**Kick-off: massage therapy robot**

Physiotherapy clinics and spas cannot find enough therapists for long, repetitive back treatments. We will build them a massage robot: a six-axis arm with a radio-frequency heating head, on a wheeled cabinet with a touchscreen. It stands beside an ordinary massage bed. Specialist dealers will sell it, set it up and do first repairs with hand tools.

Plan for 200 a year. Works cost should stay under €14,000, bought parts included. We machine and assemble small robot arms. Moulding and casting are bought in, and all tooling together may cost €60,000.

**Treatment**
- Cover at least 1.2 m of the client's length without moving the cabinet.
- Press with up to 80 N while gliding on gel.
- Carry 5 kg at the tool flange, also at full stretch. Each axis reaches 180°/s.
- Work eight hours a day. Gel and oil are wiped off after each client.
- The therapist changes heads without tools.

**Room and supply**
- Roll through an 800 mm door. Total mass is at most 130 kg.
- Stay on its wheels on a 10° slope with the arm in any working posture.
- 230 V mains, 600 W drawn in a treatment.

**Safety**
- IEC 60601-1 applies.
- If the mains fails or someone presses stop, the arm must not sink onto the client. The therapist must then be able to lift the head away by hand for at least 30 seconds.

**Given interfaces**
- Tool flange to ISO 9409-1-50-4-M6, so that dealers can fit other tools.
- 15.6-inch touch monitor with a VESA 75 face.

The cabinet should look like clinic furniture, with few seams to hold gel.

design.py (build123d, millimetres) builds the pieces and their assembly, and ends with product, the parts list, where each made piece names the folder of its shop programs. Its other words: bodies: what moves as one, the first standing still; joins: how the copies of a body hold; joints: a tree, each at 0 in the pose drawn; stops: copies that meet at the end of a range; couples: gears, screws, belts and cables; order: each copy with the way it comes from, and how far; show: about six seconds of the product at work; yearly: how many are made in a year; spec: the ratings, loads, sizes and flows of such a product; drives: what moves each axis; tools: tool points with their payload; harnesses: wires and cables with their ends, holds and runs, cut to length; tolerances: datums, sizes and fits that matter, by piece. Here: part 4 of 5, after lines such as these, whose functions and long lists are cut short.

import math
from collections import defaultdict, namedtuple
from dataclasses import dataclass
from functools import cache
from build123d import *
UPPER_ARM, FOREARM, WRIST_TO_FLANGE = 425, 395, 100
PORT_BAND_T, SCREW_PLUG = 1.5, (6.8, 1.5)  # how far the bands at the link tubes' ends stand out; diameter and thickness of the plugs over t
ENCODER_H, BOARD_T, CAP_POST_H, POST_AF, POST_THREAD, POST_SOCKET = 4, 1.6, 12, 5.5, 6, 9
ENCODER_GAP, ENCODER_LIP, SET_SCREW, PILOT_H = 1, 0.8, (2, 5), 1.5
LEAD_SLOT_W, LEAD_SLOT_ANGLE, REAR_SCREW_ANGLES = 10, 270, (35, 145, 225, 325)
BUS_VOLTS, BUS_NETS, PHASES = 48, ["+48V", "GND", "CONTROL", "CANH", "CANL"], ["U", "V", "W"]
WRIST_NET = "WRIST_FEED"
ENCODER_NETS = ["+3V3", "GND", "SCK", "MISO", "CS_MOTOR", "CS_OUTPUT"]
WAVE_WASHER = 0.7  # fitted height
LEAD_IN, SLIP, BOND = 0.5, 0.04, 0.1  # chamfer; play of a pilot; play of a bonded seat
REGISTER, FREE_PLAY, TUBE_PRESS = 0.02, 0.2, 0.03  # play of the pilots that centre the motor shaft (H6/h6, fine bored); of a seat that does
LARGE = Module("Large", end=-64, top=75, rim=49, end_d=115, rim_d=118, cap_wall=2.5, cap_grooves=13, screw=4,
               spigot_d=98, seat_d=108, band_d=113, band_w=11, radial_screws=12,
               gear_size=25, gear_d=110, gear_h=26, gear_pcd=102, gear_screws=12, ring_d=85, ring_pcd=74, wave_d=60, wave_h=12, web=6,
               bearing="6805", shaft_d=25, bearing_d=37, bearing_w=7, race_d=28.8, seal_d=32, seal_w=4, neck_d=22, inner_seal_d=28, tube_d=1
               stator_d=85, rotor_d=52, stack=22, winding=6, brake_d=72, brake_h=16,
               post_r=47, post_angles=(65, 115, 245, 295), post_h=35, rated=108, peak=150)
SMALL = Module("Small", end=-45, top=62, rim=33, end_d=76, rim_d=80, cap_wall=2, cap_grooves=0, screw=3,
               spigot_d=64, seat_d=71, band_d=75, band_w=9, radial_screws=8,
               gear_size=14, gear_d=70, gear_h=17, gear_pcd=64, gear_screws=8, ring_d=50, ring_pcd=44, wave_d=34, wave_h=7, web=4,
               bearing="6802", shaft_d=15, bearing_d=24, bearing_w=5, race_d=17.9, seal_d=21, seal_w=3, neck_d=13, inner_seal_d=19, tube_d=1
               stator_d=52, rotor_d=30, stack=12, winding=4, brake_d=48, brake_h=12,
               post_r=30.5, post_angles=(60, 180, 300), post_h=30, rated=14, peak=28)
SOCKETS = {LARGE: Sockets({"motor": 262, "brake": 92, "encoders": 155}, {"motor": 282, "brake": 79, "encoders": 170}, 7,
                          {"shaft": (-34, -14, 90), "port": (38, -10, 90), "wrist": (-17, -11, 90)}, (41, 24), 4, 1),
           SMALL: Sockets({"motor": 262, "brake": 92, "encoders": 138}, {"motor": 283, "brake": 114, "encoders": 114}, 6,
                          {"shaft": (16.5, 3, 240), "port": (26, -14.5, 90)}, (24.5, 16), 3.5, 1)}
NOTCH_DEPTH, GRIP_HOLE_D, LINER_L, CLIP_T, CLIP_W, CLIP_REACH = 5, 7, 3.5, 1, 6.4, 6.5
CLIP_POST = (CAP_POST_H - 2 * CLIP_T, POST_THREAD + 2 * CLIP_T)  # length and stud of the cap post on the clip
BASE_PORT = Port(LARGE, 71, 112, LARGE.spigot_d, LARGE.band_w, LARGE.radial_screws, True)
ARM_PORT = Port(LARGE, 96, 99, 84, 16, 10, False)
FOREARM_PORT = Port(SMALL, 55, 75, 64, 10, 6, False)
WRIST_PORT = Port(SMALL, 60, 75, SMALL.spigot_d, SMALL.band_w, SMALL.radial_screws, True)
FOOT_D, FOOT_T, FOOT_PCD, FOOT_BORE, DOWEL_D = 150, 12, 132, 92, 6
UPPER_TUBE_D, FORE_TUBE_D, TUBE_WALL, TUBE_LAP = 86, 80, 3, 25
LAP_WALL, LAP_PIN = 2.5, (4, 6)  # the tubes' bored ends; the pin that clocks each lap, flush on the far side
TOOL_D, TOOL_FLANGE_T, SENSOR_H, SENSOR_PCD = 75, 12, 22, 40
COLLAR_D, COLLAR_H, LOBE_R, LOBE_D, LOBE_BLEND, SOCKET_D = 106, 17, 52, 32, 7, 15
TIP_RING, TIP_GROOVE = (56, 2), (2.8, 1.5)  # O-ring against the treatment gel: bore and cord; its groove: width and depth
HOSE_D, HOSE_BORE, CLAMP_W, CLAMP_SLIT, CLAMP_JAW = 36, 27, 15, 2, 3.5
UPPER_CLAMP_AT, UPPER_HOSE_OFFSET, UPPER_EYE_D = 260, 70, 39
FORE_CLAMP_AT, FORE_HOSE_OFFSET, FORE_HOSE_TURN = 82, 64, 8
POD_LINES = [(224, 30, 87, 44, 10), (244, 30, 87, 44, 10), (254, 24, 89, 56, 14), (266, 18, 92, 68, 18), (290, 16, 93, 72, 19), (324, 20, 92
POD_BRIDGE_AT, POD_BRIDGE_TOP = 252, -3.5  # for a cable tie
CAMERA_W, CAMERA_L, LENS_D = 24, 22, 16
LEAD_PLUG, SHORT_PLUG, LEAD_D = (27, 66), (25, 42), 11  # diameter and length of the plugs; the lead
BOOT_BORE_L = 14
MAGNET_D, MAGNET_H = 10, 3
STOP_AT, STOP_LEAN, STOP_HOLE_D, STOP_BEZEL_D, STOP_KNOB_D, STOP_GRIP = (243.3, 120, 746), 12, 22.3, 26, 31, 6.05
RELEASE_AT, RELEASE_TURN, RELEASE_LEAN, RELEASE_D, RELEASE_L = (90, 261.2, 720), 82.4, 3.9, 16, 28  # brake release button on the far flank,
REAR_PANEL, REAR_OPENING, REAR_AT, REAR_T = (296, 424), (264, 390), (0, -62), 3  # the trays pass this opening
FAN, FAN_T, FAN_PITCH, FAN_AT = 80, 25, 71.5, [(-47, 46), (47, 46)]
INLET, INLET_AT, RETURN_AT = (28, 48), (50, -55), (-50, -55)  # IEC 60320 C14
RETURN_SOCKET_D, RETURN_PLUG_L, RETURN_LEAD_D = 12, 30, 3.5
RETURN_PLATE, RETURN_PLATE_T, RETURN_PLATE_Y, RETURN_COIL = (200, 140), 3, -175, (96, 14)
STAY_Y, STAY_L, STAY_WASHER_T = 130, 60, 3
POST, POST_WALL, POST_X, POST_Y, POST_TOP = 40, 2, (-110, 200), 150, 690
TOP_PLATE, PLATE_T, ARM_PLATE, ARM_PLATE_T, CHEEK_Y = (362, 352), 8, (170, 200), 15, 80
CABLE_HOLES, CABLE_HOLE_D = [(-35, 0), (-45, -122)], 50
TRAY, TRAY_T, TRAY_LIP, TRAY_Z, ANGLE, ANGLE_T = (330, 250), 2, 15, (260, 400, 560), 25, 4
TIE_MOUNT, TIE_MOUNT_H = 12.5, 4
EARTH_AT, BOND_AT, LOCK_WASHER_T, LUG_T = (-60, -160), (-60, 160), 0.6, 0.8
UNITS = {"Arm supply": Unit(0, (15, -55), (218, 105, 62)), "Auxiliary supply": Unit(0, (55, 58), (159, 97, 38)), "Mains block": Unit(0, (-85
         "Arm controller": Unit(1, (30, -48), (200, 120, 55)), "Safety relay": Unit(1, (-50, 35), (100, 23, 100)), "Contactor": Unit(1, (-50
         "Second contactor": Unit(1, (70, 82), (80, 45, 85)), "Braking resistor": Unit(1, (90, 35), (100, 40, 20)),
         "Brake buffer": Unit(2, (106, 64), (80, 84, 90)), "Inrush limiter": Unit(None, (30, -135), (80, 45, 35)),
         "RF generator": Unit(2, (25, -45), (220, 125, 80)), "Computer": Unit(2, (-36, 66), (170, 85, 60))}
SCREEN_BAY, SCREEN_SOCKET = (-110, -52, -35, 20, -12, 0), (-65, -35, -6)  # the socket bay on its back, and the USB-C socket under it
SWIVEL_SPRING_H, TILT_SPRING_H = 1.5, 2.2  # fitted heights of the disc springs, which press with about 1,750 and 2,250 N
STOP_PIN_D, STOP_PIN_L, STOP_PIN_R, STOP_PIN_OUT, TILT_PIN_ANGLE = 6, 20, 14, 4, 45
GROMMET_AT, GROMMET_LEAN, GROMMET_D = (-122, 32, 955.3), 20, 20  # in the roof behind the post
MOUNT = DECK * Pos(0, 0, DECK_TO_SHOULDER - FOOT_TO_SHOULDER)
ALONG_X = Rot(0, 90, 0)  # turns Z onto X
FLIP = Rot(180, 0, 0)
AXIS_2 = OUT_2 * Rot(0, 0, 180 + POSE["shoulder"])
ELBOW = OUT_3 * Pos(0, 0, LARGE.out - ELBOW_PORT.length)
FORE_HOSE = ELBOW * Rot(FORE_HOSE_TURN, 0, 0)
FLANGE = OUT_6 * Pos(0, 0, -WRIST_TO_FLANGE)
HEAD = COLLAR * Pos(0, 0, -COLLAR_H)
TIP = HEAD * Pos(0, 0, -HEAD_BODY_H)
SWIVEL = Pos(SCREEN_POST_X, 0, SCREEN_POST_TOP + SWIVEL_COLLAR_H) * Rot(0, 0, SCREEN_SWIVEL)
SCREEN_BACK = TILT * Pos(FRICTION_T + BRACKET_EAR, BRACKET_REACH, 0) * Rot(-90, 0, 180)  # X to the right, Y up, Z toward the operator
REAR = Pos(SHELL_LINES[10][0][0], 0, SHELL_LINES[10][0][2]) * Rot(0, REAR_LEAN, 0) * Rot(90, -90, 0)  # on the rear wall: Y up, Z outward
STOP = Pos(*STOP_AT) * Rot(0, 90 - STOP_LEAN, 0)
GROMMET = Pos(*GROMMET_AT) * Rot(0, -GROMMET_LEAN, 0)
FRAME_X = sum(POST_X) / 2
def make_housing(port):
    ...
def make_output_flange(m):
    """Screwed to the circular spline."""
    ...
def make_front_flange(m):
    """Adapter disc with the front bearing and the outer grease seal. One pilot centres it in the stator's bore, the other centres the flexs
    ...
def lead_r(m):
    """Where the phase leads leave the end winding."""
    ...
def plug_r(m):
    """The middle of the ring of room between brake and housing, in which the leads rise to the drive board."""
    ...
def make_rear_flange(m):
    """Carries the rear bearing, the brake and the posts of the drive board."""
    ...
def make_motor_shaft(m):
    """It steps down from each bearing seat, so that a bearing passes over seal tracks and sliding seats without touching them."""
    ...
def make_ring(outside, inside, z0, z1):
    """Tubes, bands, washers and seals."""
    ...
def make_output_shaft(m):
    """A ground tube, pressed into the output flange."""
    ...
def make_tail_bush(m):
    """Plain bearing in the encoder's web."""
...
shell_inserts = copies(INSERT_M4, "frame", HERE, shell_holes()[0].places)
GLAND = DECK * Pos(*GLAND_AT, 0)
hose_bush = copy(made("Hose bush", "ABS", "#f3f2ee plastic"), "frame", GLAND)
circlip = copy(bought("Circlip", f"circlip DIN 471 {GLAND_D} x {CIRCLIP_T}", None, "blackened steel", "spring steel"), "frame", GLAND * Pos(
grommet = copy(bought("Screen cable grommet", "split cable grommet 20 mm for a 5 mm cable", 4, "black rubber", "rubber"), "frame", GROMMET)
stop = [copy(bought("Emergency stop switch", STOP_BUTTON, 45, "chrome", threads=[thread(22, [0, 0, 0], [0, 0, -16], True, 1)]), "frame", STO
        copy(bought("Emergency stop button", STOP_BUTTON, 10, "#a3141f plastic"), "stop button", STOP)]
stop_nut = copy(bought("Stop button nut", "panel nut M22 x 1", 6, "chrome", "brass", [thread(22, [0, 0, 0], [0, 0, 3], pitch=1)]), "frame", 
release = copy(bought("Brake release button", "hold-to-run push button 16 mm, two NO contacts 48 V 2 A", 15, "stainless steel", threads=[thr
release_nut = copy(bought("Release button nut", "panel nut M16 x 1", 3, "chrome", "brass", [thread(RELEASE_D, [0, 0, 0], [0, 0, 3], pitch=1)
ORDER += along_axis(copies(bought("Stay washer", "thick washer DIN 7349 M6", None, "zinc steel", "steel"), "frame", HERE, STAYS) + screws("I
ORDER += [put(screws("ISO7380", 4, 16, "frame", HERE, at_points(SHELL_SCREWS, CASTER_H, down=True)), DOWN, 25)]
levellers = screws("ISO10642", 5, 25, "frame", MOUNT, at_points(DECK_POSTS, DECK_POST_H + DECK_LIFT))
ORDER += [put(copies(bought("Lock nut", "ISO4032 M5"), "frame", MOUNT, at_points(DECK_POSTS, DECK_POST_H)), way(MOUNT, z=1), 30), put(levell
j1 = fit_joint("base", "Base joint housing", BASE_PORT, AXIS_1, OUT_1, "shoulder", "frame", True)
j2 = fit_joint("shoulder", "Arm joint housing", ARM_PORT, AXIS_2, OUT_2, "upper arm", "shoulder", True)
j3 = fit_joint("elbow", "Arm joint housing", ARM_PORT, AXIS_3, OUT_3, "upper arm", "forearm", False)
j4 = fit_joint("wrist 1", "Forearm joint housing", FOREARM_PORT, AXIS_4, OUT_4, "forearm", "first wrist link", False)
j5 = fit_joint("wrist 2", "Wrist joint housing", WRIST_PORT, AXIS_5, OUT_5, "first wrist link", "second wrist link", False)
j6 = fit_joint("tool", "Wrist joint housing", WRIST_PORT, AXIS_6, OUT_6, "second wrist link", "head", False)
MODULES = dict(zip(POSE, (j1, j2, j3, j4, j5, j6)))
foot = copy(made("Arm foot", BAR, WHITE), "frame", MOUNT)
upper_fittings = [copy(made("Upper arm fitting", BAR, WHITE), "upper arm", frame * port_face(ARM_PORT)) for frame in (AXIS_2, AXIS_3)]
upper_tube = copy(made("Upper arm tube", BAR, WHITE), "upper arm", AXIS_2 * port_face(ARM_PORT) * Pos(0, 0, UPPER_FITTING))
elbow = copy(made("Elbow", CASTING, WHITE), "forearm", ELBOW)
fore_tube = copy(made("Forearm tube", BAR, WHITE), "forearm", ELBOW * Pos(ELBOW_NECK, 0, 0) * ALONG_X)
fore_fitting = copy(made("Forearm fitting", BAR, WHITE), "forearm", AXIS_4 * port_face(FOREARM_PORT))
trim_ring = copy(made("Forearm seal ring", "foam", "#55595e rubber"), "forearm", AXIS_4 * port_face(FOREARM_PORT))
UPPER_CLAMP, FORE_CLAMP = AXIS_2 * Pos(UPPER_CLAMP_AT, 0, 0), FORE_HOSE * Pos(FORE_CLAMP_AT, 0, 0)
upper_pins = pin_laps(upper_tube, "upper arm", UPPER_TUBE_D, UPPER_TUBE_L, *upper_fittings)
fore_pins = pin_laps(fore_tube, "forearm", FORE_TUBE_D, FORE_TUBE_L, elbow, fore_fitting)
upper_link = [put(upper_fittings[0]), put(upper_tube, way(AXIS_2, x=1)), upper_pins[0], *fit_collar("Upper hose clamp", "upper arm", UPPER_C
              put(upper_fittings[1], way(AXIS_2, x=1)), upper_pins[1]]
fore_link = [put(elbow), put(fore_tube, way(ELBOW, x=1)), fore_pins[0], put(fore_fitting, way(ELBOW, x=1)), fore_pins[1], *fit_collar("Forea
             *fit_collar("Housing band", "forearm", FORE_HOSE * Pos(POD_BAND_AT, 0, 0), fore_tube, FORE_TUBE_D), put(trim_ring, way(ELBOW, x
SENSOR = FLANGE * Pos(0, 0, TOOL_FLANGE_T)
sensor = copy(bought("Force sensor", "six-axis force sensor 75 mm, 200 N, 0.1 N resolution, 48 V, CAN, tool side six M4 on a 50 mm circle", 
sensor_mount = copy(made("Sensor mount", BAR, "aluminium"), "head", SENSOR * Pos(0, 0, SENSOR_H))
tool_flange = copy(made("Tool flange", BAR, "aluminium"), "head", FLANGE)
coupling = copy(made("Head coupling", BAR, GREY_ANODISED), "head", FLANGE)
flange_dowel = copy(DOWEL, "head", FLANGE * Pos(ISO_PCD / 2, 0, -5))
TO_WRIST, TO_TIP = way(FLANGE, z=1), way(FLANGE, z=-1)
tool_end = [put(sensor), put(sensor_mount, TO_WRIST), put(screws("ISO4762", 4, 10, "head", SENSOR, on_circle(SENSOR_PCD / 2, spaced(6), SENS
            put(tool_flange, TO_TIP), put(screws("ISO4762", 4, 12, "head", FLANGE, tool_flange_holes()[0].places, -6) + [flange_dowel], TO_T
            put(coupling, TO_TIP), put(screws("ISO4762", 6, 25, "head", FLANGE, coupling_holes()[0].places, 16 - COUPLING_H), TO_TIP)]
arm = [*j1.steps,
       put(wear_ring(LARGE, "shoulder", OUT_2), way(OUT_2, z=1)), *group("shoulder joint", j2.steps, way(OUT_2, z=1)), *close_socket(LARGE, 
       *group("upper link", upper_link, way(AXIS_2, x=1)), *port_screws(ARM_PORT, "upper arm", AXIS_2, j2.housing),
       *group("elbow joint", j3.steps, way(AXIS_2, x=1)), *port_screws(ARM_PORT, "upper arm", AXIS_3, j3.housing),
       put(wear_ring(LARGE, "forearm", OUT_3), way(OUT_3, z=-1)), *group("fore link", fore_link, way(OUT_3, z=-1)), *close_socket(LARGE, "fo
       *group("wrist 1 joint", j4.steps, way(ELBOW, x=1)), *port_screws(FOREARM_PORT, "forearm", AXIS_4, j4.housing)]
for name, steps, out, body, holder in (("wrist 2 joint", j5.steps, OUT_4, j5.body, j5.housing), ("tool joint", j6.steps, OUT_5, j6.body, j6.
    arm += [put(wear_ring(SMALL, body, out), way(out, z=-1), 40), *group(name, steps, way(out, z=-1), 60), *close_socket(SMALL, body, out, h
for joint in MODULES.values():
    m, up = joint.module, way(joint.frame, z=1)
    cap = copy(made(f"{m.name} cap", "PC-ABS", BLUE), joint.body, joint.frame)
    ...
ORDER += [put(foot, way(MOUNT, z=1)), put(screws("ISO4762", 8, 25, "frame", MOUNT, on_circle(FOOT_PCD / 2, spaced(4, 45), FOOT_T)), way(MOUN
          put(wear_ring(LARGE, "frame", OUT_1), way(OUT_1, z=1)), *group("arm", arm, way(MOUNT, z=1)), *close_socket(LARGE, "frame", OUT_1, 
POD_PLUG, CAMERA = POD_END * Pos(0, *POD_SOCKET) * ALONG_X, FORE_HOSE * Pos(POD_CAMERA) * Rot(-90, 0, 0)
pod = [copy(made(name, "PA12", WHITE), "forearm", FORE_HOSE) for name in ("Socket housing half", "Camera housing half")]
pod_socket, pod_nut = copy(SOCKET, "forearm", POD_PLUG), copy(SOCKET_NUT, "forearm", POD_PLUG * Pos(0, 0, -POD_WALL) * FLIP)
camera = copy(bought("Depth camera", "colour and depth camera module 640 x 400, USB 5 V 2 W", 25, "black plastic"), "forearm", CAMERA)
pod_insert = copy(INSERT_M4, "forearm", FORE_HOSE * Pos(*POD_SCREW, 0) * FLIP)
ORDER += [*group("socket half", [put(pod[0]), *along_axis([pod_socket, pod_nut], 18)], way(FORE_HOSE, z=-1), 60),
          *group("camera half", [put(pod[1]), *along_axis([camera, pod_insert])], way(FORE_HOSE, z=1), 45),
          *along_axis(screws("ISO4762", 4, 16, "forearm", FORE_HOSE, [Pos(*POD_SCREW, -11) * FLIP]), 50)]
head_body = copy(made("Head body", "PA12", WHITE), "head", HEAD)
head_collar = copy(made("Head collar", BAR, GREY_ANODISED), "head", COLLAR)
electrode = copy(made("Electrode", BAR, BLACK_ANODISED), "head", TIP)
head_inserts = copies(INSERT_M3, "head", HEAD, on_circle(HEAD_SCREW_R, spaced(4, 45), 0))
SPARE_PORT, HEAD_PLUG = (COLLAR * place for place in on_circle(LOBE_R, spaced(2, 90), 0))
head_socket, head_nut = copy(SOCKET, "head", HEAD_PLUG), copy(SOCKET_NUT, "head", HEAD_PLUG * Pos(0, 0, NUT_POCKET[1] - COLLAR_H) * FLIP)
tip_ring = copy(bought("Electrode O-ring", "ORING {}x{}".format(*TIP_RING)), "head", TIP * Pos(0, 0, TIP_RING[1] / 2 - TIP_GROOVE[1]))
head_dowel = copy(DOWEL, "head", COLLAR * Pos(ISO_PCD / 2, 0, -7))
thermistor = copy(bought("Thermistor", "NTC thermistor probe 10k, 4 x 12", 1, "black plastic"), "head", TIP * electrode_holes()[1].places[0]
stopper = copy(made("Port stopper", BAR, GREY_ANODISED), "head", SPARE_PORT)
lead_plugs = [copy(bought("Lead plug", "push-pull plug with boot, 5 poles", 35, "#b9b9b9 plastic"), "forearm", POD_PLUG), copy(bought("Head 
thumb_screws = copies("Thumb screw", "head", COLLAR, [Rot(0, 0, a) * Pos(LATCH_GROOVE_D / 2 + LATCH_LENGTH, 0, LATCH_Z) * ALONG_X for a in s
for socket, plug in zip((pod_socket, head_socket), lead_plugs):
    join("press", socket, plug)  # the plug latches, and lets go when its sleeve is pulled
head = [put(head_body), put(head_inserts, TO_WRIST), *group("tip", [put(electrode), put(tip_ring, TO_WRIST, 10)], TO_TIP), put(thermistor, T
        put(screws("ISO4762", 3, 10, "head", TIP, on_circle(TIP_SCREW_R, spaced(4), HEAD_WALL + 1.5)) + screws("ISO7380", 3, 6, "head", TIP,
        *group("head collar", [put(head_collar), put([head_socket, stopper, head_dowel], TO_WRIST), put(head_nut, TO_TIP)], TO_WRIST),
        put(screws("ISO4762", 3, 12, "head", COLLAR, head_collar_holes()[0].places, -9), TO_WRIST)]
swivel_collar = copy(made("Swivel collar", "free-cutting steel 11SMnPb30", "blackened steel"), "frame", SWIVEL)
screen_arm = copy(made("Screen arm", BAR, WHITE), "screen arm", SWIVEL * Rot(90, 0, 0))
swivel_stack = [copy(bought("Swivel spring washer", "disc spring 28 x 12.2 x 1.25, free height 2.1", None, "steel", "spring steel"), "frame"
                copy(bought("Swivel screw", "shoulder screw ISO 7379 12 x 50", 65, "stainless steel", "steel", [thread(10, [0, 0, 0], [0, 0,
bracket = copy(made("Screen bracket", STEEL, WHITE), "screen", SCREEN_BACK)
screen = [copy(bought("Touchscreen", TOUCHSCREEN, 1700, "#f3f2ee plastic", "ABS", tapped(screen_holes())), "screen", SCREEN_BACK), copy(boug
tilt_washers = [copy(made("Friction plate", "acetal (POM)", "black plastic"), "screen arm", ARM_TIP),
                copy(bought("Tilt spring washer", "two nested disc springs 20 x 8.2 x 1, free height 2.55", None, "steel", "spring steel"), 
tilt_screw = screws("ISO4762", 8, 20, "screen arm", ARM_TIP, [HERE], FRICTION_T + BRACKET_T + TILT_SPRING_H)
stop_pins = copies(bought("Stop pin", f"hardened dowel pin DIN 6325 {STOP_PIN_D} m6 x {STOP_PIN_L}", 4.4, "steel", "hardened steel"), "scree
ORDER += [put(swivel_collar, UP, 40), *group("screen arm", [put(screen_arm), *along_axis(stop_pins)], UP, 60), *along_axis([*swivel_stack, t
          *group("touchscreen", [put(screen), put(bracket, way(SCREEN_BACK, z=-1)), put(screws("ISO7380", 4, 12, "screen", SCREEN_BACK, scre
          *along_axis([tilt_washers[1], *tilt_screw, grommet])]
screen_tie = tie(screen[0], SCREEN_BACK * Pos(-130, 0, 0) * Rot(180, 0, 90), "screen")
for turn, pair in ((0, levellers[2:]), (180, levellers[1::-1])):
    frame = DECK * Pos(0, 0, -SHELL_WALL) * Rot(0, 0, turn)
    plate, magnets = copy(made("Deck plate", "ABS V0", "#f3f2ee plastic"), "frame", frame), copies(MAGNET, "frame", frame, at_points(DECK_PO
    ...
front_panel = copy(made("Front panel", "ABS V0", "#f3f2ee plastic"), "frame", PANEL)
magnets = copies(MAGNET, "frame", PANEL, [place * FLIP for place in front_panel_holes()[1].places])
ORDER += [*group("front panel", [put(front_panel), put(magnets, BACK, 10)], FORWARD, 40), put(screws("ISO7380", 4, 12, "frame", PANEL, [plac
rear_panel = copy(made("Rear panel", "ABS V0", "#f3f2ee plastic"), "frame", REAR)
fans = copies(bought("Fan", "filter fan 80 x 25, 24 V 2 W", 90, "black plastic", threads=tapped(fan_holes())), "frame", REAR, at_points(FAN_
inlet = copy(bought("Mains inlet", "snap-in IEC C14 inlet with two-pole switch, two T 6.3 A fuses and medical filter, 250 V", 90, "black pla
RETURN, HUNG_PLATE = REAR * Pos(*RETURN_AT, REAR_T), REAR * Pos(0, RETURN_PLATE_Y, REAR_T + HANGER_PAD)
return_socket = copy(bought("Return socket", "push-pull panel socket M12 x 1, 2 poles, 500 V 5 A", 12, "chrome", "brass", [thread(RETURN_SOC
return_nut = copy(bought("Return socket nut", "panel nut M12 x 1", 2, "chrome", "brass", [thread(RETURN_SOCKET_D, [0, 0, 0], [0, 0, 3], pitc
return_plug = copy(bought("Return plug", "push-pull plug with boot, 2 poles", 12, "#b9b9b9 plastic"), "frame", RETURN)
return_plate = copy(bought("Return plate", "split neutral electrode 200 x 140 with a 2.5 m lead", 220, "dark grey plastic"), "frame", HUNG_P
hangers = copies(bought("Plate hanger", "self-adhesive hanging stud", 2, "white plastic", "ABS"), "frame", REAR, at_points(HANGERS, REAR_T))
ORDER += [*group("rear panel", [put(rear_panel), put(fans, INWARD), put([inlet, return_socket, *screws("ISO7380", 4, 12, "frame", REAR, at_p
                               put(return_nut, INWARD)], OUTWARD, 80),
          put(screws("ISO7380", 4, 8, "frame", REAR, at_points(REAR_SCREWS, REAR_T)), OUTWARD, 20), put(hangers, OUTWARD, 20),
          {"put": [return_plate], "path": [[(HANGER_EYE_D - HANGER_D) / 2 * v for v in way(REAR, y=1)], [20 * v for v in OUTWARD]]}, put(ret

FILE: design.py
# ================================================================ wiring
# 230 V, 4 A: two-pole inlet with T 6.3 A fuses > inrush limiter > isolating transformer > mains block > both supplies and the RF generator.
# Each earth wire has its own screw and lock washer on the base plate, and is fitted before the shell.
# 48 V motor rail, 12.5 A: arm supply > two contactors in series > arm controller (T 10 A, braking resistor) > the large drive boards, on AWG18 PTFE (11.7 A) and VH plugs (10 A).
# The elbow's board feeds the wrist through a T 5 A fuse, on AWG20 PTFE (8.8 A) and Nano-Fit plugs (6 A); the three wrist joints take 4.6 A at rated torque and full speed.
# 48 V control rail, 1 A: arm supply > brake buffer > arm controller (T 2 A) > a contact of the safety relay > brakes, gate drivers and logic of all boards, and the force sensor.
# Each drive board has its joint's motor on J3, brake on J4 and both encoders on J5; the twisted bus of both rails and CAN passes the hollow shaft at J1 (J6 at the elbow) and the side port at J2.
# 24 V, 6.5 A: auxiliary supply, one fused output each for computer, controller logic, safety relay and the two fans.
# The stop button's two contacts and the resistor's thermal switch feed the safety relay. It drops both contactors, cuts the control rail (the brakes close and the bridges
# lose their gate drive, whatever the motors feed back), tells the arm controller, and opens the RF generator's interlock. The operator resets it from the touchscreen.
# While the release button is held, one contact bridges the relay's in the control rail and the other has the controller open the brakes of elbow and wrist, so that the head
# is lifted off the client by hand with the motor rail dead. The controller closes them again as soon as the encoders show the head sinking.
# After a mains failure the buffer feeds the brakes and, through the controller's 48-to-24 V converter, its logic: 75 W of 96 W, for 52 s or more.
# The RF goes to the head on coax and comes back through the return plate; the thermistor has a screened pair of its own. Both screens pass every plug and are earthed in the generator.
# The computer runs the controller by Ethernet, and the generator, depth camera and touchscreen by USB.
HARNESSES = []
LEAD_LENGTHS = {LARGE: {"motor": 120, "brake": 70, "encoders": 55}, SMALL: {"motor": 75, "brake": 60, "encoders": 50}}
FREE_LENGTHS = {**{f"{name.capitalize()} {lead}": [length] for name, joint in MODULES.items() for lead, length in LEAD_LENGTHS[joint.module].items()},
                "Base bus": [40, 665, 165], "Shoulder bus": [20, 275, 40], "Upper arm bus": [20, 410, 20], "Forearm bus": [38, 635, 14], "Wrist bus": [50, 205, 14],
                "Tool joint bus": [50, 205, 14], "Force sensor bus": [50, 160], "Arm supply mains": [150], "Auxiliary mains": [113], "Generator mains": [150, 165, 105],
                "Drive supply": [245, 95], "Contactor link": [80], "Switched drive supply": [125], "Braking resistor": [190], "Resistor switch": [90],
                "Buffer supply": [110, 165, 70], "Control rail": [65, 175], "Controller supply": [230, 115], "Relay supply": [205, 85], "Computer supply": [205, 165, 64],
                "Contactor coil": [65], "Second contactor coil": [125], "Generator interlock": [145, 100], "Controller network": [195, 63], "Generator control": [130],
                "Mains inlet": [195, 145, 95, 120, 120], "Transformer primary": [150], "Isolated mains": [135, 85, 115, 120], "Left fan": [205, 195], "Right fan": [250, 195],
                "Return plate socket": [155, 100], "Return lead": [105], "Stop button": [115, 110, 110, 190, 125, 175, 220], "Screen cable": [490, 520, 178],
                "Therapy hose": [270, 300, 215, 1050, 147, 23, 60, 110], "Head lead": [400], "Head wiring": [85, 55, 50], "Relay reset": [165]}


def end(on, by, frame, **more):
    """An end whose wires leave along the frame's Z, in a row along its Y."""
    return {"on": on, "by": by, "at": point(frame), "out": way(frame, z=1), "row": way(frame, y=1), **more}


def harness(name, after, ends, runs, **conductors):
    """Each run leads from an end or hold over points and holds to another; a pair is a run with its cover."""
    holds, laid, lengths = [], [], iter(FREE_LENGTHS[name])
    for run in runs:
        stations, cover = run if isinstance(run, tuple) else (run, None)
        via = []
        for k, station in enumerate(stations, 1):
            if isinstance(station, Hold):
                holds += [station] * (station not in holds)
                station = f"hold {holds.index(station) + 1}"
            via += [station, next(lengths)] if isinstance(station, str) and k < len(stations) else [station]
        laid.append({"via": via, "cover": cover} if cover else via)
    HARNESSES.append({"name": name, "after": after, "ends": ends, "holds": {f"hold {k}": hold.words for k, hold in enumerate(holds, 1)}, "runs": laid, **conductors})


def pin_to_pin(*cores):
    return [[net, f"a.{k}", f"b.{k}", wire, amps] for k, (net, wire, amps) in enumerate(cores, 1)]


def cable(kind, d, *cores, start="a", finish="b", **more):
    return {"kind": kind, "d": d, "from": start, "to": finish, **({"cores": [[net, str(k), str(k), colour, amps] for k, (net, colour, amps) in enumerate(cores, 1)]} if cores else {}), **more}


def link(name, after, a, b, over, cover=None, **conductors):
    harness(name, after, {"a": a, "b": b}, [(["a", *over, "b"], cover)], **conductors)


# ---------------------------------------------------------------- leads in each joint
def over_board(joint, *places):
    """Points in the room under the cap: X and Y of the joint, and height above the board."""
    return [point(joint.frame, x, y, joint.module.board + BOARD_T + h) for x, y, h in places]


def to_socket(joint, lead, ref, arch):
    """A lead's socket on top of the board, and the way to it: up through its notch, then over an arch of that height or along these places."""
    m = joint.module
    notch, socket = SOCKETS[m].notches[lead], SOCKETS[m].leads[lead]
    rise = [point(joint.frame * Rot(0, 0, notch), m.board_d / 2 - NOTCH_DEPTH / 2, 0, m.board + z) for z in (-5, 4)]
    over = over_board(joint, *arch) if isinstance(arch, list) else [point(joint.frame * Rot(0, 0, (notch + socket) / 2), plug_r(m), 0, m.board + BOARD_T + arch)]
    return {"board": joint.board, "ref": ref, "after": joint.last_post}, rise + over


for name, joint in MODULES.items():
    m, frame = joint.module, joint.frame
    gauge, amps, arch = ("AWG18", 7, [(12, -42, 8), (13, -26, 7), (5, -16, 6)]) if m is LARGE else ("AWG22", 2, 15)
    socket, way_up = to_socket(joint, "motor", "J3", arch)
    link(f"{name.capitalize()} motor", joint.stator, end(joint.stator, "lead", frame * Rot(0, 0, LEAD_SLOT_ANGLE) * Pos(lead_r(m), 0, m.stack_1 + m.winding), pitch=2),
         socket, [point(frame * Rot(0, 0, LEAD_SLOT_ANGLE + 3), plug_r(m) - 2, 0, m.rear_1 - 1), *way_up],
         wires=pin_to_pin(*((phase, f"{gauge} PTFE {colour}", amps) for phase, colour in zip(PHASES, ("red", "white", "black")))))
    link(f"{name.capitalize()} brake", joint.brake, end(joint.brake, "lead", frame * Rot(0, 0, SOCKETS[m].notches["brake"] - 5) * Pos(m.brake_d / 2, 0, m.rear_1 + 3) * ALONG_X, pitch=2),
         *to_socket(joint, "brake", "J4", 13), wires=pin_to_pin(("CONTROL", "AWG26 PTFE orange", 0.2), ("BRAKE", "AWG26 PTFE blue", 0.2)))
    link(f"{name.capitalize()} encoders", joint.reader, end(joint.reader, "lead", frame * Rot(0, 0, SOCKETS[m].notches["encoders"] + 5) * Pos(m.brake_d / 2, 0, m.brake_1 + 3) * ALONG_X, pitch=1.25),
         *to_socket(joint, "encoders", "J5", 12), wires=pin_to_pin(*((net, f"AWG30 PTFE {colour}", 0.1) for net, colour in zip(ENCODER_NETS, ("red", "black", "blue", "violet", "white", "grey")))))


# ---------------------------------------------------------------- bus through the arm; each link is laid without twist in the middle of its joint's range, and held at both ends ahead of its plugs
BUS_LOOPS = {LARGE: ([(-27, 23, 5)], [(2, 38, 6), (9, 24, 9), (3, 8, 11)]), SMALL: ([(-2, -19, 5), (-18, -15, 5)], [(-19, 11, 8), (-8, 7, 12)])}  # to the clip, and on to the shaft


def through_shaft(joint, after, ref="J1"):
    """A plug on top of a drive board, and the way from it through the clip under a cap post, through the board's liner and down the hollow shaft."""
    m, (to_clip, to_shaft) = joint.module, BUS_LOOPS[joint.module]
    post = joint.frame * Rot(0, 0, m.post_angles[SOCKETS[m].clip_post])
    clipped = Hold({"by": joint.clip, "at": point(post, m.post_r - CLIP_REACH, 0, m.board + BOARD_T + CLIP_T + SOCKETS[m].bundle_d / 2), "along": way(post, y=-1), "after": after})
    return ({"board": joint.board, "ref": ref, "fitted_in_place": True, "after": after},
            [*over_board(joint, *to_clip), clipped, *over_board(joint, *to_shaft), *(point(joint.frame, z=z) for z in (m.board, 0, m.tube_0))])


def through_port(joint, after=None):
    """The other plug, and the way from it down through the board's grip into the side port."""
    m, (x, y) = joint.module, SOCKETS[joint.module].grip_at
    gripped = Hold({"by": joint.grip, "at": over_board(joint, (x, y, -1))[0], "along": way(joint.frame, z=-1), "after": after or joint.last_post})
    return ({"board": joint.board, "ref": "J2", "fitted_in_place": True, "after": after or joint.last_post},
            [gripped, point(joint.frame, m.gear_d / 2 + 3, y / 3, m.rear_1 + 7)])


def bus_wires(amps, control_amps):
    gauge = "AWG18" if amps > WRIST_AMPS else "AWG20"
    sizes = (f"{gauge} PTFE flex red", f"{gauge} PTFE flex black", "AWG22 PTFE flex orange", "AWG22 PTFE flex yellow", "AWG22 PTFE flex green")
    return pin_to_pin(*zip(BUS_NETS, sizes, (amps, amps + control_amps, control_amps, 0.05, 0.05)))


WRIST_AMPS = 4.6
wrist_feed = bus_wires(WRIST_AMPS, 0.4)
wrist_feed[0][0] = f"{WRIST_NET}>{BUS_NETS[0]}"
sensor_lead = [[net, pin, f"b.{k}", wire, amps] for k, (net, pin, _, wire, amps) in enumerate(bus_wires(0, 0.1)[1:], 1)]
for name, after, (a, outward), between, (b, inward), wires in (
        ("Shoulder bus", j1.last_post, through_port(j1), [], through_shaft(j2, "@shoulder joint"), bus_wires(7, 0.8)),
        ("Upper arm bus", j2.last_post, through_port(j2), [point(AXIS_2, UPPER_ARM / 2)], through_port(j3, "@elbow joint"), bus_wires(6, 0.6)),
        ("Forearm bus", j4.last_post, through_shaft(j3, "@wrist 1 joint", "J6"), [point(ELBOW, 40), point(ELBOW, FOREARM - 80)], through_port(j4), wrist_feed),
        ("Wrist bus", j5.last_post, through_shaft(j4, "@wrist 2 joint"), [], through_port(j5), bus_wires(3.1, 0.3)),
        ("Tool joint bus", j6.last_post, through_shaft(j5, "@tool joint"), [], through_port(j6), bus_wires(1.6, 0.2)),
        ("Force sensor bus", sensor_mount, through_shaft(j6, "@tool end"), [], (end(sensor, "lead", SENSOR * Pos(0, 0, SENSOR_H + 2), pitch=1.4), []), sensor_lead)):
    link(name, after, a, b, [*outward, *between, *inward[::-1]], "twisted", wires=wires)


# ---------------------------------------------------------------- cabinet
def rear_socket(unit, by, y, z):
    return end(UNIT_COPY[unit], by, UNIT_AT[unit] * Pos(-UNITS[unit].size[0] / 2, y, z) * Rot(0, -90, 0), keyed="coding pins")


def front_socket(unit, by, y, z):
    return end(UNIT_COPY[unit], by, UNIT_AT[unit] * Pos(UNITS[unit].size[0] / 2, y, z) * ALONG_X, keyed="coding pins")


def top_socket(unit, by, x, y):
    return end(UNIT_COPY[unit], by, UNIT_AT[unit] * Pos(x, y, UNITS[unit].size[2]), keyed="coding pins")


def climb(y, *levels, side=-1):
    """Ties on the rear lips of these trays (side 1: the front lips), one above the other."""
    return [tie(f"{TRAYS[level]}-1", Pos(FRAME_X + side * (TRAY[0] / 2 + 3 * TRAY_T), y, TRAY_Z[level] - TRAY_T - TIE_MOUNT / 2) * Rot(0, 90 * side, 0)) for level in levels]


def mains(amps, **ends):
    return cable("3x0.75 cable", 6, ("L", "brown", amps), ("N", "blue", amps), ("PE", "green-yellow", 0), **ends)


def supply(plus, mm2, amps):
    return pin_to_pin((plus, f"{mm2} mm2 red", amps), ("GND", f"{mm2} mm2 black", amps))


def signals(*nets):
    return pin_to_pin(*((net, f"0.5 mm2 {colour}", 0.2) for net, colour in zip(nets, ("blue", "white", "violet", "grey"))))


POWER_2, POWER_3, POWER_5, SIGNAL_2, SIGNAL_4 = "pluggable 5.08 2", "pluggable 5.08 3", "pluggable 5.08 5", "pluggable 3.81 2", "pluggable 3.81 4"
TRAYS_IN, AUXILIARY_X = "@Therapy tray", 8 - UNITS["Auxiliary supply"].size[0] / 2
link("Arm supply mains", TRAYS_IN, top_socket("Mains block", POWER_3, 0, -33), rear_socket("Arm supply", POWER_3, 20, 35), [[-85, 5, 340]], cables=[mains(2.8)])
link("Auxiliary mains", TRAYS_IN, top_socket("Mains block", POWER_3, 0, 33), top_socket("Auxiliary supply", POWER_3, AUXILIARY_X, 38), [], cables=[mains(0.7)])
link("Generator mains", TRAYS_IN, top_socket("Mains block", POWER_3, 0, -11), rear_socket("RF generator", POWER_3, 50, 20), climb(8, 1, 2), cables=[mains(1.4)])
link("Drive supply", TRAYS_IN, rear_socket("Arm supply", POWER_2, -20, 30), rear_socket("Contactor", POWER_2, 0, 15), climb(88, 1), wires=supply("+48V", 2.5, 9))
link("Contactor link", TRAYS_IN, top_socket("Contactor", POWER_2, 30, 0), top_socket("Second contactor", POWER_2, -30, 0), [], wires=supply("+48V", 2.5, 9))
link("Switched drive supply", TRAYS_IN, top_socket("Second contactor", POWER_2, 30, 0), top_socket("Arm controller", POWER_2, 92, 40), [], wires=supply("+48V", 2.5, 9))
link("Braking resistor", TRAYS_IN, top_socket("Braking resistor", "lead", -40, -10), top_socket("Arm controller", POWER_2, -92, 40), [], wires=pin_to_pin(("R+", "1.5 mm2 silicone white", 3), ("R-", "1.5 mm2 silicone white", 3)))
link("Resistor switch", TRAYS_IN, top_socket("Braking resistor", "lead", -30, 10), front_socket("Safety relay", SIGNAL_2, 0, 80), [], wires=pin_to_pin(("T1", "0.5 mm2 silicone blue", 0.2), ("T2", "0.5 mm2 silicone blue", 0.2)))
link("Buffer supply", TRAYS_IN, top_socket("Arm supply", POWER_2, 101, 30), front_socket("Brake buffer", POWER_2, -20, 40), climb(24, 1, 2, side=1), wires=supply("+48V", 1.5, 2))
link("Control rail", TRAYS_IN, front_socket("Brake buffer", SIGNAL_2, 20, 40), top_socket("Arm controller", SIGNAL_2, 92, 0), climb(70, 2, side=1), wires=supply("CONTROL", 0.75, 1.5))
link("Controller supply", TRAYS_IN, top_socket("Auxiliary supply", SIGNAL_2, AUXILIARY_X, -40), rear_socket("Arm controller", SIGNAL_2, -24, 15), climb(-72, 1), wires=supply("+24V", 0.75, 1))
link("Relay supply", TRAYS_IN, top_socket("Auxiliary supply", SIGNAL_2, AUXILIARY_X, -12), rear_socket("Safety relay", SIGNAL_2, 0, 15), climb(40, 1), wires=supply("+24V", 0.75, 0.5))
link("Computer supply", TRAYS_IN, top_socket("Auxiliary supply", SIGNAL_2, AUXILIARY_X, 16), rear_socket("Computer", SIGNAL_2, 20, 15), climb(72, 1, 2), wires=supply("+24V", 0.75, 2.6))
link("Contactor coil", TRAYS_IN, rear_socket("Safety relay", SIGNAL_4, 0, 38), rear_socket("Contactor", SIGNAL_4, 0, 40), [], wires=signals("A1", "A2", "MIRROR1", "MIRROR2"))
link("Second contactor coil", TRAYS_IN, top_socket("Safety relay", SIGNAL_4, 40, 0), top_socket("Second contactor", SIGNAL_4, 0, 0), [], wires=signals("A1", "A2", "MIRROR1", "MIRROR2"))
link("Relay reset", TRAYS_IN, top_socket("Arm controller", "pluggable 3.81 6", -92, 0), top_socket("Safety relay", "pluggable 3.81 6", -40, 0), [[-40, -20, 535]],
     wires=[*signals("S33", "S34", "STOP1", "STOP2"), ["CONTROL_IN", "a.5", "b.5", "0.5 mm2 orange", 1], ["CONTROL", "a.6", "b.6", "0.5 mm2 orange", 1]])
link("Generator interlock", TRAYS_IN, rear_socket("Safety relay", SIGNAL_2, 0, 62), rear_socket("RF generator", SIGNAL_2, 21, 20), climb(-24, 2), wires=signals("ENABLE1", "ENABLE2"))
link("Controller network", TRAYS_IN, rear_socket("Arm controller", "RJ45", 5, 35), rear_socket("Computer", "RJ45", -26, 30), climb(40, 2), cables=[cable("Cat6", 5)])
link("Generator control", TRAYS_IN, rear_socket("Computer", "USB-C", -30, 50), rear_socket("RF generator", "USB-C", 20, 50), [], cables=[cable("USB cable", 3.5, amps=0.1)])

INLET_BACK = REAR * Pos(*INLET_AT, REAR_T - 40) * FLIP
fork = Hold({"at": [-85, -105, 205], "along": [1, -1, -0.5]})
harness("Mains inlet", TRAYS_IN,
        {"a": end(inlet, "spade 4.8", INLET_BACK, pitch=12), "b": top_socket("Inrush limiter", POWER_2, -30, 0),
         "earth": {"on": earth_stud, "by": "ring M5", "at": point(EARTH_POINTS[0], z=LOCK_WASHER_T), "out": [0, 1, 0], "row": UP}},
        [(["a", [-105, -56, 500], [-85, -56, 460], *climb(-56, 1, 0), fork], "sleeve"), ([fork, "b"], "sleeve"), [fork, "earth"]],
        wires=[*pin_to_pin(("L_IN", "1 mm2 600 V brown", 4), ("N_IN", "1 mm2 600 V blue", 4)), ["PE", "a.3", "earth.1", "1 mm2 green-yellow"]])
link("Transformer primary", TRAYS_IN, top_socket("Inrush limiter", POWER_2, 30, 0), end(transformer, "lead", TRANSFORMER * Rot(0, 0, -20) * Pos(TRANSFORMER_D / 2, 0, 40) * ALONG_X, pitch=4),
     [[60, -105, 185]], "sleeve", wires=pin_to_pin(("L_SOFT", "1 mm2 600 V brown", 4), ("N_IN", "1 mm2 600 V blue", 4)))
fork = Hold({"at": [-85, 110, 205], "along": [1, 0.6, -0.5]})
harness("Isolated mains", TRAYS_IN,
        {"a": top_socket("Mains block", POWER_3, 0, 11), "b": end(transformer, "lead", TRANSFORMER * Rot(0, 0, 70) * Pos(TRANSFORMER_D / 2, 0, 40) * ALONG_X, pitch=4),
         "earth": {"on": bond_stud, "by": "ring M5", "at": point(EARTH_POINTS[1], z=LOCK_WASHER_T), "out": [0, -1, 0], "row": UP}},
        [(["a", *climb(72, 0), fork], "sleeve"), ([fork, "b"], "sleeve"), [fork, "earth"]],
        wires=[*pin_to_pin(("L", "1 mm2 600 V brown", 4), ("N", "1 mm2 600 V blue", 4)), ["PE", "a.3", "earth.1", "1 mm2 green-yellow"]])
for fan, at, name, output, lane in zip(fans, FAN_AT, ("Left fan", "Right fan"), (2, -26), (56, -88)):
    link(name, TRAYS_IN, top_socket("Auxiliary supply", SIGNAL_2, AUXILIARY_X, output), end(fan, "JST XH 2", REAR * Pos(at[0] + math.copysign(24, at[0]), at[1] - FAN / 2, -FAN_T / 2) * Rot(90, 0, 0)),
         climb(lane, 1), wires=supply("+24V", 0.34, 0.1))
link("Return plate socket", "@rear panel", end(return_socket, "solder", REAR * Pos(*RETURN_AT, REAR_T - COLLAR_H) * FLIP, pitch=3), rear_socket("RF generator", POWER_2, 3, 20), climb(-40, 2),
     wires=pin_to_pin(("RETURN1", "0.5 mm2 600 V silicone black", 0.7), ("RETURN2", "0.5 mm2 600 V silicone black", 0.7)))
link("Return lead", return_plug, end(return_socket, "push-pull 2", RETURN * Pos(0, 0, RETURN_PLUG_L), drawn=return_plug, keyed="smaller shell, two poles"),
     end(return_plate, "lead", HUNG_PLATE * Pos(0, sum(RETURN_COIL) / 2, RETURN_PLATE_T + RETURN_COIL[1] / 2 - 1) * Rot(-90, 0, 0), pitch=1.5), [],
     cables=[cable("2x0.25 grey 600 V silicone cable", RETURN_LEAD_D, ("RETURN1", "black", 0.7), ("RETURN2", "white", 0.7))])
down_the_back = climb(88, 2)
harness("Stop button", TRAYS_IN,
        {"a": end(stop[0], "screw", STOP * Pos(0, 0, -42) * FLIP, pitch=4.5, after="@shell"), "b": rear_socket("Safety relay", SIGNAL_4, 0, 85),
         "release": end(release, "JST XH 4", RELEASE * Pos(0, 0, -RELEASE_L) * FLIP, after="@shell"), "controller": rear_socket("Arm controller", SIGNAL_4, 45, 15)},
        [(["a", *roof_ties, *down_the_back, "b"], "yellow sleeve"), (["release", roof_ties[1]], "sleeve"), ([*down_the_back, "controller"], "sleeve")],
        wires=[*signals("S11", "S12", "S21", "S22"),
               *([net, f"release.{k}", f"controller.{k}", f"AWG22 {colour}", amps] for k, (net, colour, amps) in
                 enumerate((("CONTROL_IN", "orange", 1), ("CONTROL", "orange", 1), ("RELEASE1", "blue", 0.1), ("RELEASE2", "white", 0.1)), 1))])
plug, down_the_shaft = through_shaft(j1, j1.last_post)
link("Base bus", j1.last_post, plug, {**rear_socket("Arm controller", POWER_5, 40, 42), "after": "@arm"},
     [*down_the_shaft, point(MOUNT, z=-ARM_PLATE_T), [*CABLE_HOLES[0], POST_TOP], Hold({**climb(-8, 2)[0].words, "after": "@arm"})], "twisted", wires=bus_wires(9, 1))
link("Screen cable", "@shell", rear_socket("Computer", "USB-C", 10, 50), end(screen[0], "USB-C", SCREEN_BACK * Pos(*SCREEN_SOCKET) * Rot(90, 0, 90), after="@touchscreen"),
     [[-135, 62, 632], [-90, 24, 655], [CABLE_HOLES[0][0] - 8, 8, POST_TOP], [-75, 24, 830], Hold({"by": grommet, "at": point(GROMMET, z=-2.5), "along": way(GROMMET, z=1), "after": grommet}),
      *(point(SWIVEL, *at) for at in ((0, -58, 15), (60, -55, 90), (160, -38, 135))), point(SCREEN_BACK, -85, 50, -45), Hold({**screen_tie.words, "after": "@touchscreen"}), point(SCREEN_BACK, -97, -88)], cables=[cable("USB cable", 5, amps=3)])

# ---------------------------------------------------------------- hose along the arm, and the head
def therapy_cables():
    """Both are torsion-rated: the RF's coaxial line on pins 1 and 2, and the thermistor's screened pair on pins 3 to 5."""
    return [{**cable("1x0.25 screened robot cable 600 V", 3.3), "cores": [["RF", "1", "1", "white", 1.4], ["RF_SCREEN", "2", "2", "black", 0.1]]},
            {**cable("2x0.08 screened robot cable", 3.5), "cores": [["NTC_SCREEN", "3", "3", "grey", 0], ["NTC1", "4", "4", "white", 0.01], ["NTC2", "5", "5", "brown", 0.01]]}]


SHOULDER_LOOP = [[96, -128, 997], [190, -136, 1010], [268, -102, 1029], [279, -51, 1048], [238, 18, 1093], [217, 86, 1135]]
UPPER_EYE = [point(UPPER_CLAMP, x, -UPPER_HOSE_OFFSET) for x in (-25, 0, 25)]  # the hose slides here, so shoulder and elbow share their slack
ELBOW_LOOP = [[320, 134, 1265], [350, 130, 1322], [386, 106, 1372], [430, 64, 1384], [474, 16, 1352]]
WRIST_LOOP = [(47, 130, 60), (32, 126, 41), (10, 118, 37), (-24, 84, 49), (-43, 38, 59), (-47, -6, 64), (-36, -48, 69), (-14, -64, 68)]  # from the flange
pod_tie = Hold({"tie": pod[0], "at": point(FORE_HOSE, POD_BRIDGE_AT, -FORE_HOSE_OFFSET, POD_BRIDGE_TOP + 3.5), "along": way(FORE_HOSE, x=1)})
bush = Hold({"by": hose_bush, "at": point(GLAND, z=-6), "along": way(GLAND, z=1)})
clamps = [Hold({"by": piece, "at": point(frame, y=-offset), "along": way(frame, x=1)})
          for piece, frame, offset in (("Forearm hose clamp-1", FORE_CLAMP, FORE_HOSE_OFFSET), (pod[0], FORE_HOSE * Pos(POD_LINES[0][0] + 5, 0, 0), FORE_HOSE_OFFSET))]
harness("Therapy hose", "@socket half",
        {"a": rear_socket("RF generator", "push-pull 5", -20, 55), "b": end(pod_socket, "solder", POD_PLUG * Pos(0, 0, -COLLAR_H) * FLIP, pitch=2.5),
         "usb": top_socket("Computer", "USB-C", -78, -30), "camera": end(camera, "JST GH 4", CAMERA * Pos(0, 4, -CAMERA_L) * FLIP)},
        [["a", [-100, -100, 630], [*CABLE_HOLES[1], POST_TOP], hose_tie], ["usb", [-40, -50, 670], [*CABLE_HOLES[1], POST_TOP], hose_tie], [hose_tie, bush],
         ([bush, *SHOULDER_LOOP, *UPPER_EYE, *ELBOW_LOOP, *clamps], f"grey conduit {HOSE_BORE}"), [clamps[1], pod_tie], [pod_tie, "b"],
         [pod_tie, point(FORE_HOSE, 280, -72, 6), point(FORE_HOSE, 268, -70, 22), point(FORE_HOSE, 259, -60, 42), "camera"]],
        cables=[*therapy_cables(), cable("USB robot cable", 3, start="usb", finish="camera", amps=0.4)])
link("Head lead", lead_plugs[1], *(end(socket, "push-pull 5", frame * Pos(0, 0, length - BOOT_BORE_L), drawn=plug)
                                   for socket, plug, frame, (_, length) in zip((pod_socket, head_socket), lead_plugs, (POD_PLUG, HEAD_PLUG), (LEAD_PLUG, SHORT_PLUG))),
     [point(FLANGE, *at) for at in WRIST_LOOP], f"white sleeve {LEAD_D - 1}",  # two thin cables, loose in a silicone tube so that they bear the head's turning
     cables=therapy_cables())
fork = Hold({"at": point(HEAD, 0, -8, -22), "along": way(HEAD, 0, 1, -0.3)})
harness("Head wiring", thermistor,
        {"socket": end(head_socket, "solder", HEAD_PLUG * Pos(0, 0, -COLLAR_H) * FLIP, pitch=2.5), "probe": end(thermistor, "lead", TIP * electrode_holes()[1].places[0] * Pos(0, 0, 1), pitch=1.5),
         "electrode": {"on": electrode, "by": "ring M3", "at": point(TIP * electrode_holes()[0].places[-1]), "out": way(TIP, y=-1), "row": TO_WRIST}},
        [["socket", point(HEAD, 0, -40, -26), fork], [fork, "electrode"], [fork, "probe"]],
        wires=[["RF", "socket.1", "electrode.1", "AWG22 600 V silicone red", 1.4], ["NTC1", "socket.4", "probe.1", "AWG26 PTFE white"], ["NTC2", "socket.5", "probe.2", "AWG26 PTFE brown"]])

def placed(piece, shape):
    return [place * shape for place in PLACES[piece]]


if __name__ == "__main__":
    assembly = Compound(children=[
        *placed("Base plate", make_base_plate()),  # Base plate
        *placed("Post", make_post()),  # Post
        *placed("Top plate", make_top_plate()),  # Top plate
        *placed("Cheek", make_cheek()),  # Cheek
        *placed("Arm plate", make_arm_plate()),  # Arm plate
        *placed("Deck post", make_deck_post()),  # Deck post
        *placed("Screen post", make_screen_post()),  # Screen post
        *placed("Lower panel rail", make_lower_rail()),  # Lower panel rail
        *placed("Upper panel rail", make_upper_rail()),  # Upper panel rail
        *placed("Tray rail", make_tray_rail()),  # Tray rail
        *placed("Caster", make_caster_fork()),  # Caster
        *placed("Caster wheel", make_caster_wheel()),  # Caster wheel
        *placed("Ballast plate", make_ballast()),  # Ballast plate
        *placed("Isolating transformer", make_transformer()),  # Isolating transformer
        *placed("Supply tray", make_tray(0)),  # Supply tray
        *placed("Control tray", make_tray(1)),  # Control tray
        *placed("Therapy tray", make_tray(2)),  # Therapy tray
        *placed("Arm supply", make_unit("Arm supply")),  # Arm supply
        *placed("Auxiliary supply", make_unit("Auxiliary supply")),  # Auxiliary supply
        *placed("Mains block", make_unit("Mains block")),  # Mains block
        *placed("Arm controller", make_unit("Arm controller")),  # Arm controller
        *placed("Safety relay", make_unit("Safety relay")),  # Safety relay
        *placed("Contactor", make_unit("Contactor")),  # Contactor
        *placed("Braking resistor", make_unit("Braking resistor")),  # Braking resistor
        *placed("RF generator", make_unit("RF generator")),  # RF generator
        *placed("Computer", make_unit("Computer")),  # Computer
        *placed("Brake buffer", make_unit("Brake buffer")),  # Brake buffer
        *placed("Inrush limiter", make_unit("Inrush limiter")),  # Inrush limiter
        *placed("Brake release button", make_release_button()),  # Brake release button
        *placed("Release button nut", make_ring(RELEASE_D + 5, RELEASE_D, 0, 3)),  # Release button nut
        *placed("Return socket", make_socket(RETURN_SOCKET_D)),  # Return socket
        *placed("Return socket nut", make_ring(RETURN_SOCKET_D + 5, RETURN_SOCKET_D, 0, 3)),  # Return socket nut
        *placed("Return plug", make_return_plug()),  # Return plug
        *placed("Return plate", make_return_plate()),  # Return plate
        *placed("Plate hanger", make_hanger()),  # Plate hanger
        *placed("Shell stay", make_stay()),  # Shell stay
        *placed("Stay washer", make_ring(17, 6.4, 0, STAY_WASHER_T)),  # Stay washer
        *placed("Lock nut", make_nut()),  # Lock nut
        *placed("Shell", make_shell()),  # Shell
        *placed("Hose bush", make_hose_bush()),  # Hose bush
        *placed("Screen cable grommet", make_bush(GROMMET_D, 5, GROMMET_D + 5, 7)),  # Screen cable grommet
        *placed("Emergency stop switch", make_stop_switch()),  # Emergency stop switch
        *placed("Emergency stop button", make_stop_knob()),  # Emergency stop button
        *placed("Deck plate", make_deck_plate()),  # Deck plate
        *placed("Front panel", make_front_panel()),  # Front panel
        *placed("Rear panel", make_rear_panel()),  # Rear panel
        *placed("Fan", make_fan()),  # Fan
        *placed("Mains inlet", make_inlet()),  # Mains inlet
        *placed("Screen arm", make_screen_arm()),  # Screen arm
        *placed("Screen bracket", make_screen_bracket()),  # Screen bracket
        *placed("Touchscreen", make_screen()),  # Touchscreen
        *placed("Touchscreen display", make_display()),  # Touchscreen display
        *placed("Arm foot", make_foot()),  # Arm foot
        *placed("Base joint housing", make_housing(BASE_PORT)),  # Base joint housing
        *placed("Arm joint housing", make_housing(ARM_PORT)),  # Arm joint housing
        *placed("Forearm joint housing", make_housing(FOREARM_PORT)),  # Forearm joint housing
        *placed("Wrist joint housing", make_housing(WRIST_PORT)),  # Wrist joint housing
        *placed("Large front flange", make_front_flange(LARGE)),  # Large front flange
        *placed("Large rear flange", make_rear_flange(LARGE)),  # Large rear flange
        *placed("Large motor shaft", make_motor_shaft(LARGE)),  # Large motor shaft
        *placed("Large output flange", make_output_flange(LARGE)),  # Large output flange
        *placed("Large output shaft", make_output_shaft(LARGE)),  # Large output shaft
        *placed("Large tail bush", make_tail_bush(LARGE)),  # Large tail bush
        *placed("Large drive board", make_drive_board(LARGE)),  # Large drive board
        *placed("Large wear ring", make_wear_ring(LARGE)),  # Large wear ring
        *placed("Large band", make_band(LARGE)),  # Large band
        *placed("Large port band", make_port_band(ARM_PORT)),  # Large port band
        *placed("Large cap", make_cap(LARGE)),  # Large cap
        *placed("Large flexspline", make_flexspline(LARGE)),  # Large flexspline
        *placed("Large circular spline", make_circular_spline(LARGE)),  # Large circular spline
        *placed("Large wave generator", make_wave_generator(LARGE)),  # Large wave generator
        *placed("Large brake", make_brake(LARGE)),  # Large brake
        *placed("Large brake disc", make_brake_disc(LARGE)),  # Large brake disc
        *placed("Large cap gasket", make_gasket(LARGE)),  # Large cap gasket
        *placed("Large motor stator", make_stator(LARGE)),  # Large motor stator
        *placed("Large encoder", make_encoder_reader(LARGE)),  # Large encoder
        *placed("Large motor rotor", make_ring(LARGE.rotor_d, LARGE.hub_d + SLIP, LARGE.stack_0, LARGE.stack_1)),  # Large motor rotor
        *placed("Large shaft seal", make_ring(LARGE.seal_d, LARGE.nose_d - SLIP, LARGE.hub_0, LARGE.hub_0 + LARGE.seal_w)),  # Large shaft seal
        *placed("Large inner seal", make_ring(LARGE.inner_seal_d, LARGE.neck_d - REGISTER, LARGE.pilot - LARGE.seal_w, LARGE.pilot)),  # Large inner seal
        *placed("Large cable liner", make_bush(LARGE.tube_d, LARGE.tube_d - 2 * LARGE.tube_wall - 0.5, LARGE.tube_d + 3, LINER_L)),  # Large cable liner
        *placed("Large bus grip", make_bush(GRIP_HOLE_D + 0.2, SOCKETS[LARGE].bundle_d, GRIP_HOLE_D + 2, LINER_L)),  # Large bus grip
        *placed("Large bus clip", make_bus_clip(LARGE)),  # Large bus clip
        *placed("Large wave washer", make_ring(LARGE.bearing_d - 0.4, LARGE.bearing_d - 4, 0, WAVE_WASHER)),  # Large wave washer
        *placed("Large motor encoder ring", make_encoder_ring(LARGE, False)),  # Large motor encoder ring
        *placed("Large output encoder ring", make_encoder_ring(LARGE, True)),  # Large output encoder ring
        *placed("Bearing 6805 outer ring", make_bearing_ring(LARGE, True)),  # Bearing 6805 outer ring
        *placed("Bearing 6805 inner ring", make_bearing_ring(LARGE, False)),  # Bearing 6805 inner ring
        *placed("Small front flange", make_front_flange(SMALL)),  # Small front flange
        *placed("Small rear flange", make_rear_flange(SMALL)),  # Small rear flange
        *placed("Small motor shaft", make_motor_shaft(SMALL)),  # Small motor shaft
        *placed("Small output flange", make_output_flange(SMALL)),  # Small output flange
        *placed("Small output shaft", make_output_shaft(SMALL)),  # Small output shaft
        *placed("Small tail bush", make_tail_bush(SMALL)),  # Small tail bush
        *placed("Small drive board", make_drive_board(SMALL)),  # Small drive board
        *placed("Small wear ring", make_wear_ring(SMALL)),  # Small wear ring
        *placed("Small band", make_band(SMALL)),  # Small band
        *placed("Small port band", make_port_band(FOREARM_PORT)),  # Small port band
        *placed("Screw plug", make_ring(SCREW_PLUG[0], 0, -SCREW_PLUG[1], 0)),  # Screw plug
        *placed("Small cap", make_cap(SMALL)),  # Small cap
        *placed("Small flexspline", make_flexspline(SMALL)),  # Small flexspline
        *placed("Small circular spline", make_circular_spline(SMALL)),  # Small circular spline
        *placed("Small wave generator", make_wave_generator(SMALL)),  # Small wave generator
        *placed("Small brake", make_brake(SMALL)),  # Small brake
        *placed("Small brake disc", make_brake_disc(SMALL)),  # Small brake disc
        *placed("Small cap gasket", make_gasket(SMALL)),  # Small cap gasket
        *placed("Small motor stator", make_stator(SMALL)),  # Small motor stator
        *placed("Small encoder", make_encoder_reader(SMALL)),  # Small encoder
        *placed("Small motor rotor", make_ring(SMALL.rotor_d, SMALL.hub_d + SLIP, SMALL.stack_0, SMALL.stack_1)),  # Small motor rotor
        *placed("Small shaft seal", make_ring(SMALL.seal_d, SMALL.nose_d - SLIP, SMALL.hub_0, SMALL.hub_0 + SMALL.seal_w)),  # Small shaft seal
        *placed("Small inner seal", make_ring(SMALL.inner_seal_d, SMALL.neck_d - REGISTER, SMALL.pilot - SMALL.seal_w, SMALL.pilot)),  # Small inner seal
        *placed("Small cable liner", make_bush(SMALL.tube_d, SMALL.tube_d - 2 * SMALL.tube_wall - 0.5, SMALL.tube_d + 3, LINER_L)),  # Small cable liner
        *placed("Small bus grip", make_bush(GRIP_HOLE_D + 0.2, SOCKETS[SMALL].bundle_d, GRIP_HOLE_D + 2, LINER_L)),  # Small bus grip
        *placed("Small bus clip", make_bus_clip(SMALL)),  # Small bus clip
        *placed("Small wave washer", make_ring(SMALL.bearing_d - 0.4, SMALL.bearing_d - 4, 0, WAVE_WASHER)),  # Small wave washer
        *placed("Small motor encoder ring", make_encoder_ring(SMALL, False)),  # Small motor encoder ring
        *placed("Small output encoder ring", make_encoder_ring(SMALL, True)),  # Small output encoder ring
        *placed("Bearing 6802 outer ring", make_bearing_ring(SMALL, True)),  # Bearing 6802 outer ring
        *placed("Bearing 6802 inner ring", make_bearing_ring(SMALL, False)),  # Bearing 6802 inner ring
        *placed("Upper arm fitting", make_upper_fitting()),  # Upper arm fitting
        *placed("Upper arm tube", make_link_tube(UPPER_TUBE_D, UPPER_TUBE_L)),  # Upper arm tube
        *placed("Elbow", make_elbow()),  # Elbow
        *placed("Forearm tube", make_link_tube(FORE_TUBE_D, FORE_TUBE_L)),  # Forearm tube
        *placed("Forearm fitting", make_fore_fitting()),  # Forearm fitting
        *placed("Forearm seal ring", make_trim_ring()),  # Forearm seal ring
        *placed("Upper hose clamp", make_upper_clamp()),  # Upper hose clamp
        *placed("Forearm hose clamp", make_fore_clamp()),  # Forearm hose clamp
        *placed("Housing band", make_pod_band()),  # Housing band
        *placed("Socket housing half", make_pod_half(-1)),  # Socket housing half
        *placed("Camera housing half", make_pod_half(1)),  # Camera housing half
        *placed("Depth camera", make_camera()),  # Depth camera
        *placed("Sensor mount", make_sensor_mount()),  # Sensor mount
        *placed("Force sensor", make_force_sensor()),  # Force sensor
        *placed("Tool flange", make_tool_flange()),  # Tool flange
        *placed("Head coupling", make_coupling()),  # Head coupling
        *placed("Thumb screw", make_thumb_screw()),  # Thumb screw
        *placed("Head collar", make_head_collar()),  # Head collar
        *placed("Head body", make_head_body()),  # Head body
        *placed("Electrode", make_electrode()),  # Electrode
        *placed("Thermistor", make_ring(4, 0, -11, 1)),  # Thermistor
        *placed("Therapy socket", make_socket(SOCKET_D)),  # Therapy socket
        *placed("Socket nut", make_ring(SOCKET_D + 5, SOCKET_D, 0, 3)),  # Socket nut
        *placed("Port stopper", make_port_stopper()),  # Port stopper
        *placed("Lead plug", make_lead_plug(*LEAD_PLUG)),  # Lead plug
        *placed("Head plug", make_lead_plug(*SHORT_PLUG)),  # Head plug
        *placed("Dowel", make_ring(DOWEL_D, 0, 0, 12)),  # Dowel
        *placed("Lap pin", make_ring(LAP_PIN[0], LAP_PIN[0] - 1.6, -LAP_PIN[1], 0)),  # Lap pin
        *placed("Set screw", make_set_screw(*SET_SCREW)),  # Set screw
        *placed("Insert M4", make_ring(5, 4, -5, 0)),  # Insert M4
        *placed("Insert M3", make_ring(4, 3, -4, 0)),  # Insert M3
        *placed("Magnet", make_ring(MAGNET_D, 0, 0, MAGNET_H)),  # Magnet
        *placed("Spacer M3x10", make_spacer(*CLIP_POST)),  # Spacer M3x10
        *placed("Spacer M3x12", make_spacer(CAP_POST_H)),  # Spacer M3x12
        *placed("Spacer M3x30", make_spacer(SMALL.post_h, SMALL.post_stud)),  # Spacer M3x30
        *placed("Spacer M3x35", make_spacer(LARGE.post_h, LARGE.post_stud)),  # Spacer M3x35
        *placed("Base band", make_band(LARGE)),  # Base band
        *placed("Stop pin", make_ring(STOP_PIN_D, 0, 0, STOP_PIN_L)),  # Stop pin
        *placed("Stop button nut", make_ring(STOP_BEZEL_D + 1, 22, 0, 3)),  # Stop button nut
        *placed("Swivel collar", make_swivel_collar()),  # Swivel collar
        *placed("Swivel screw", make_shoulder_screw()),  # Swivel screw
        *placed("Swivel spring washer", make_ring(28, 12.2, 0, SWIVEL_SPRING_H)),  # Swivel spring washer
        *placed("Tie mount", make_tie_mount()),  # Tie mount
        *placed("Earth lock washer", make_ring(10, 5.3, 0, LOCK_WASHER_T)),  # Earth lock washer
        *placed("Tilt spring washer", make_ring(20, 8.2, 0, TILT_SPRING_H)),  # Tilt spring washer
        *placed("Friction plate", make_friction_plate()),  # Friction plate
        *placed("Clinch nut", make_clinch_nut()),  # Clinch nut
        *placed("Circlip", make_circlip()),  # Circlip
        *placed("Electrode O-ring", make_o_ring(*TIP_RING)),  # Electrode O-ring
        *placed("Edge grommet", make_bush(CABLE_HOLE_D, CABLE_HOLE_D - 5, CABLE_HOLE_D + 6, PLATE_T + 1)),  # Edge grommet
        *placed("Arm plate grommet", make_bush(CABLE_HOLE_D, CABLE_HOLE_D - 5, CABLE_HOLE_D + 6, ARM_PLATE_T + 1)),  # Arm plate grommet
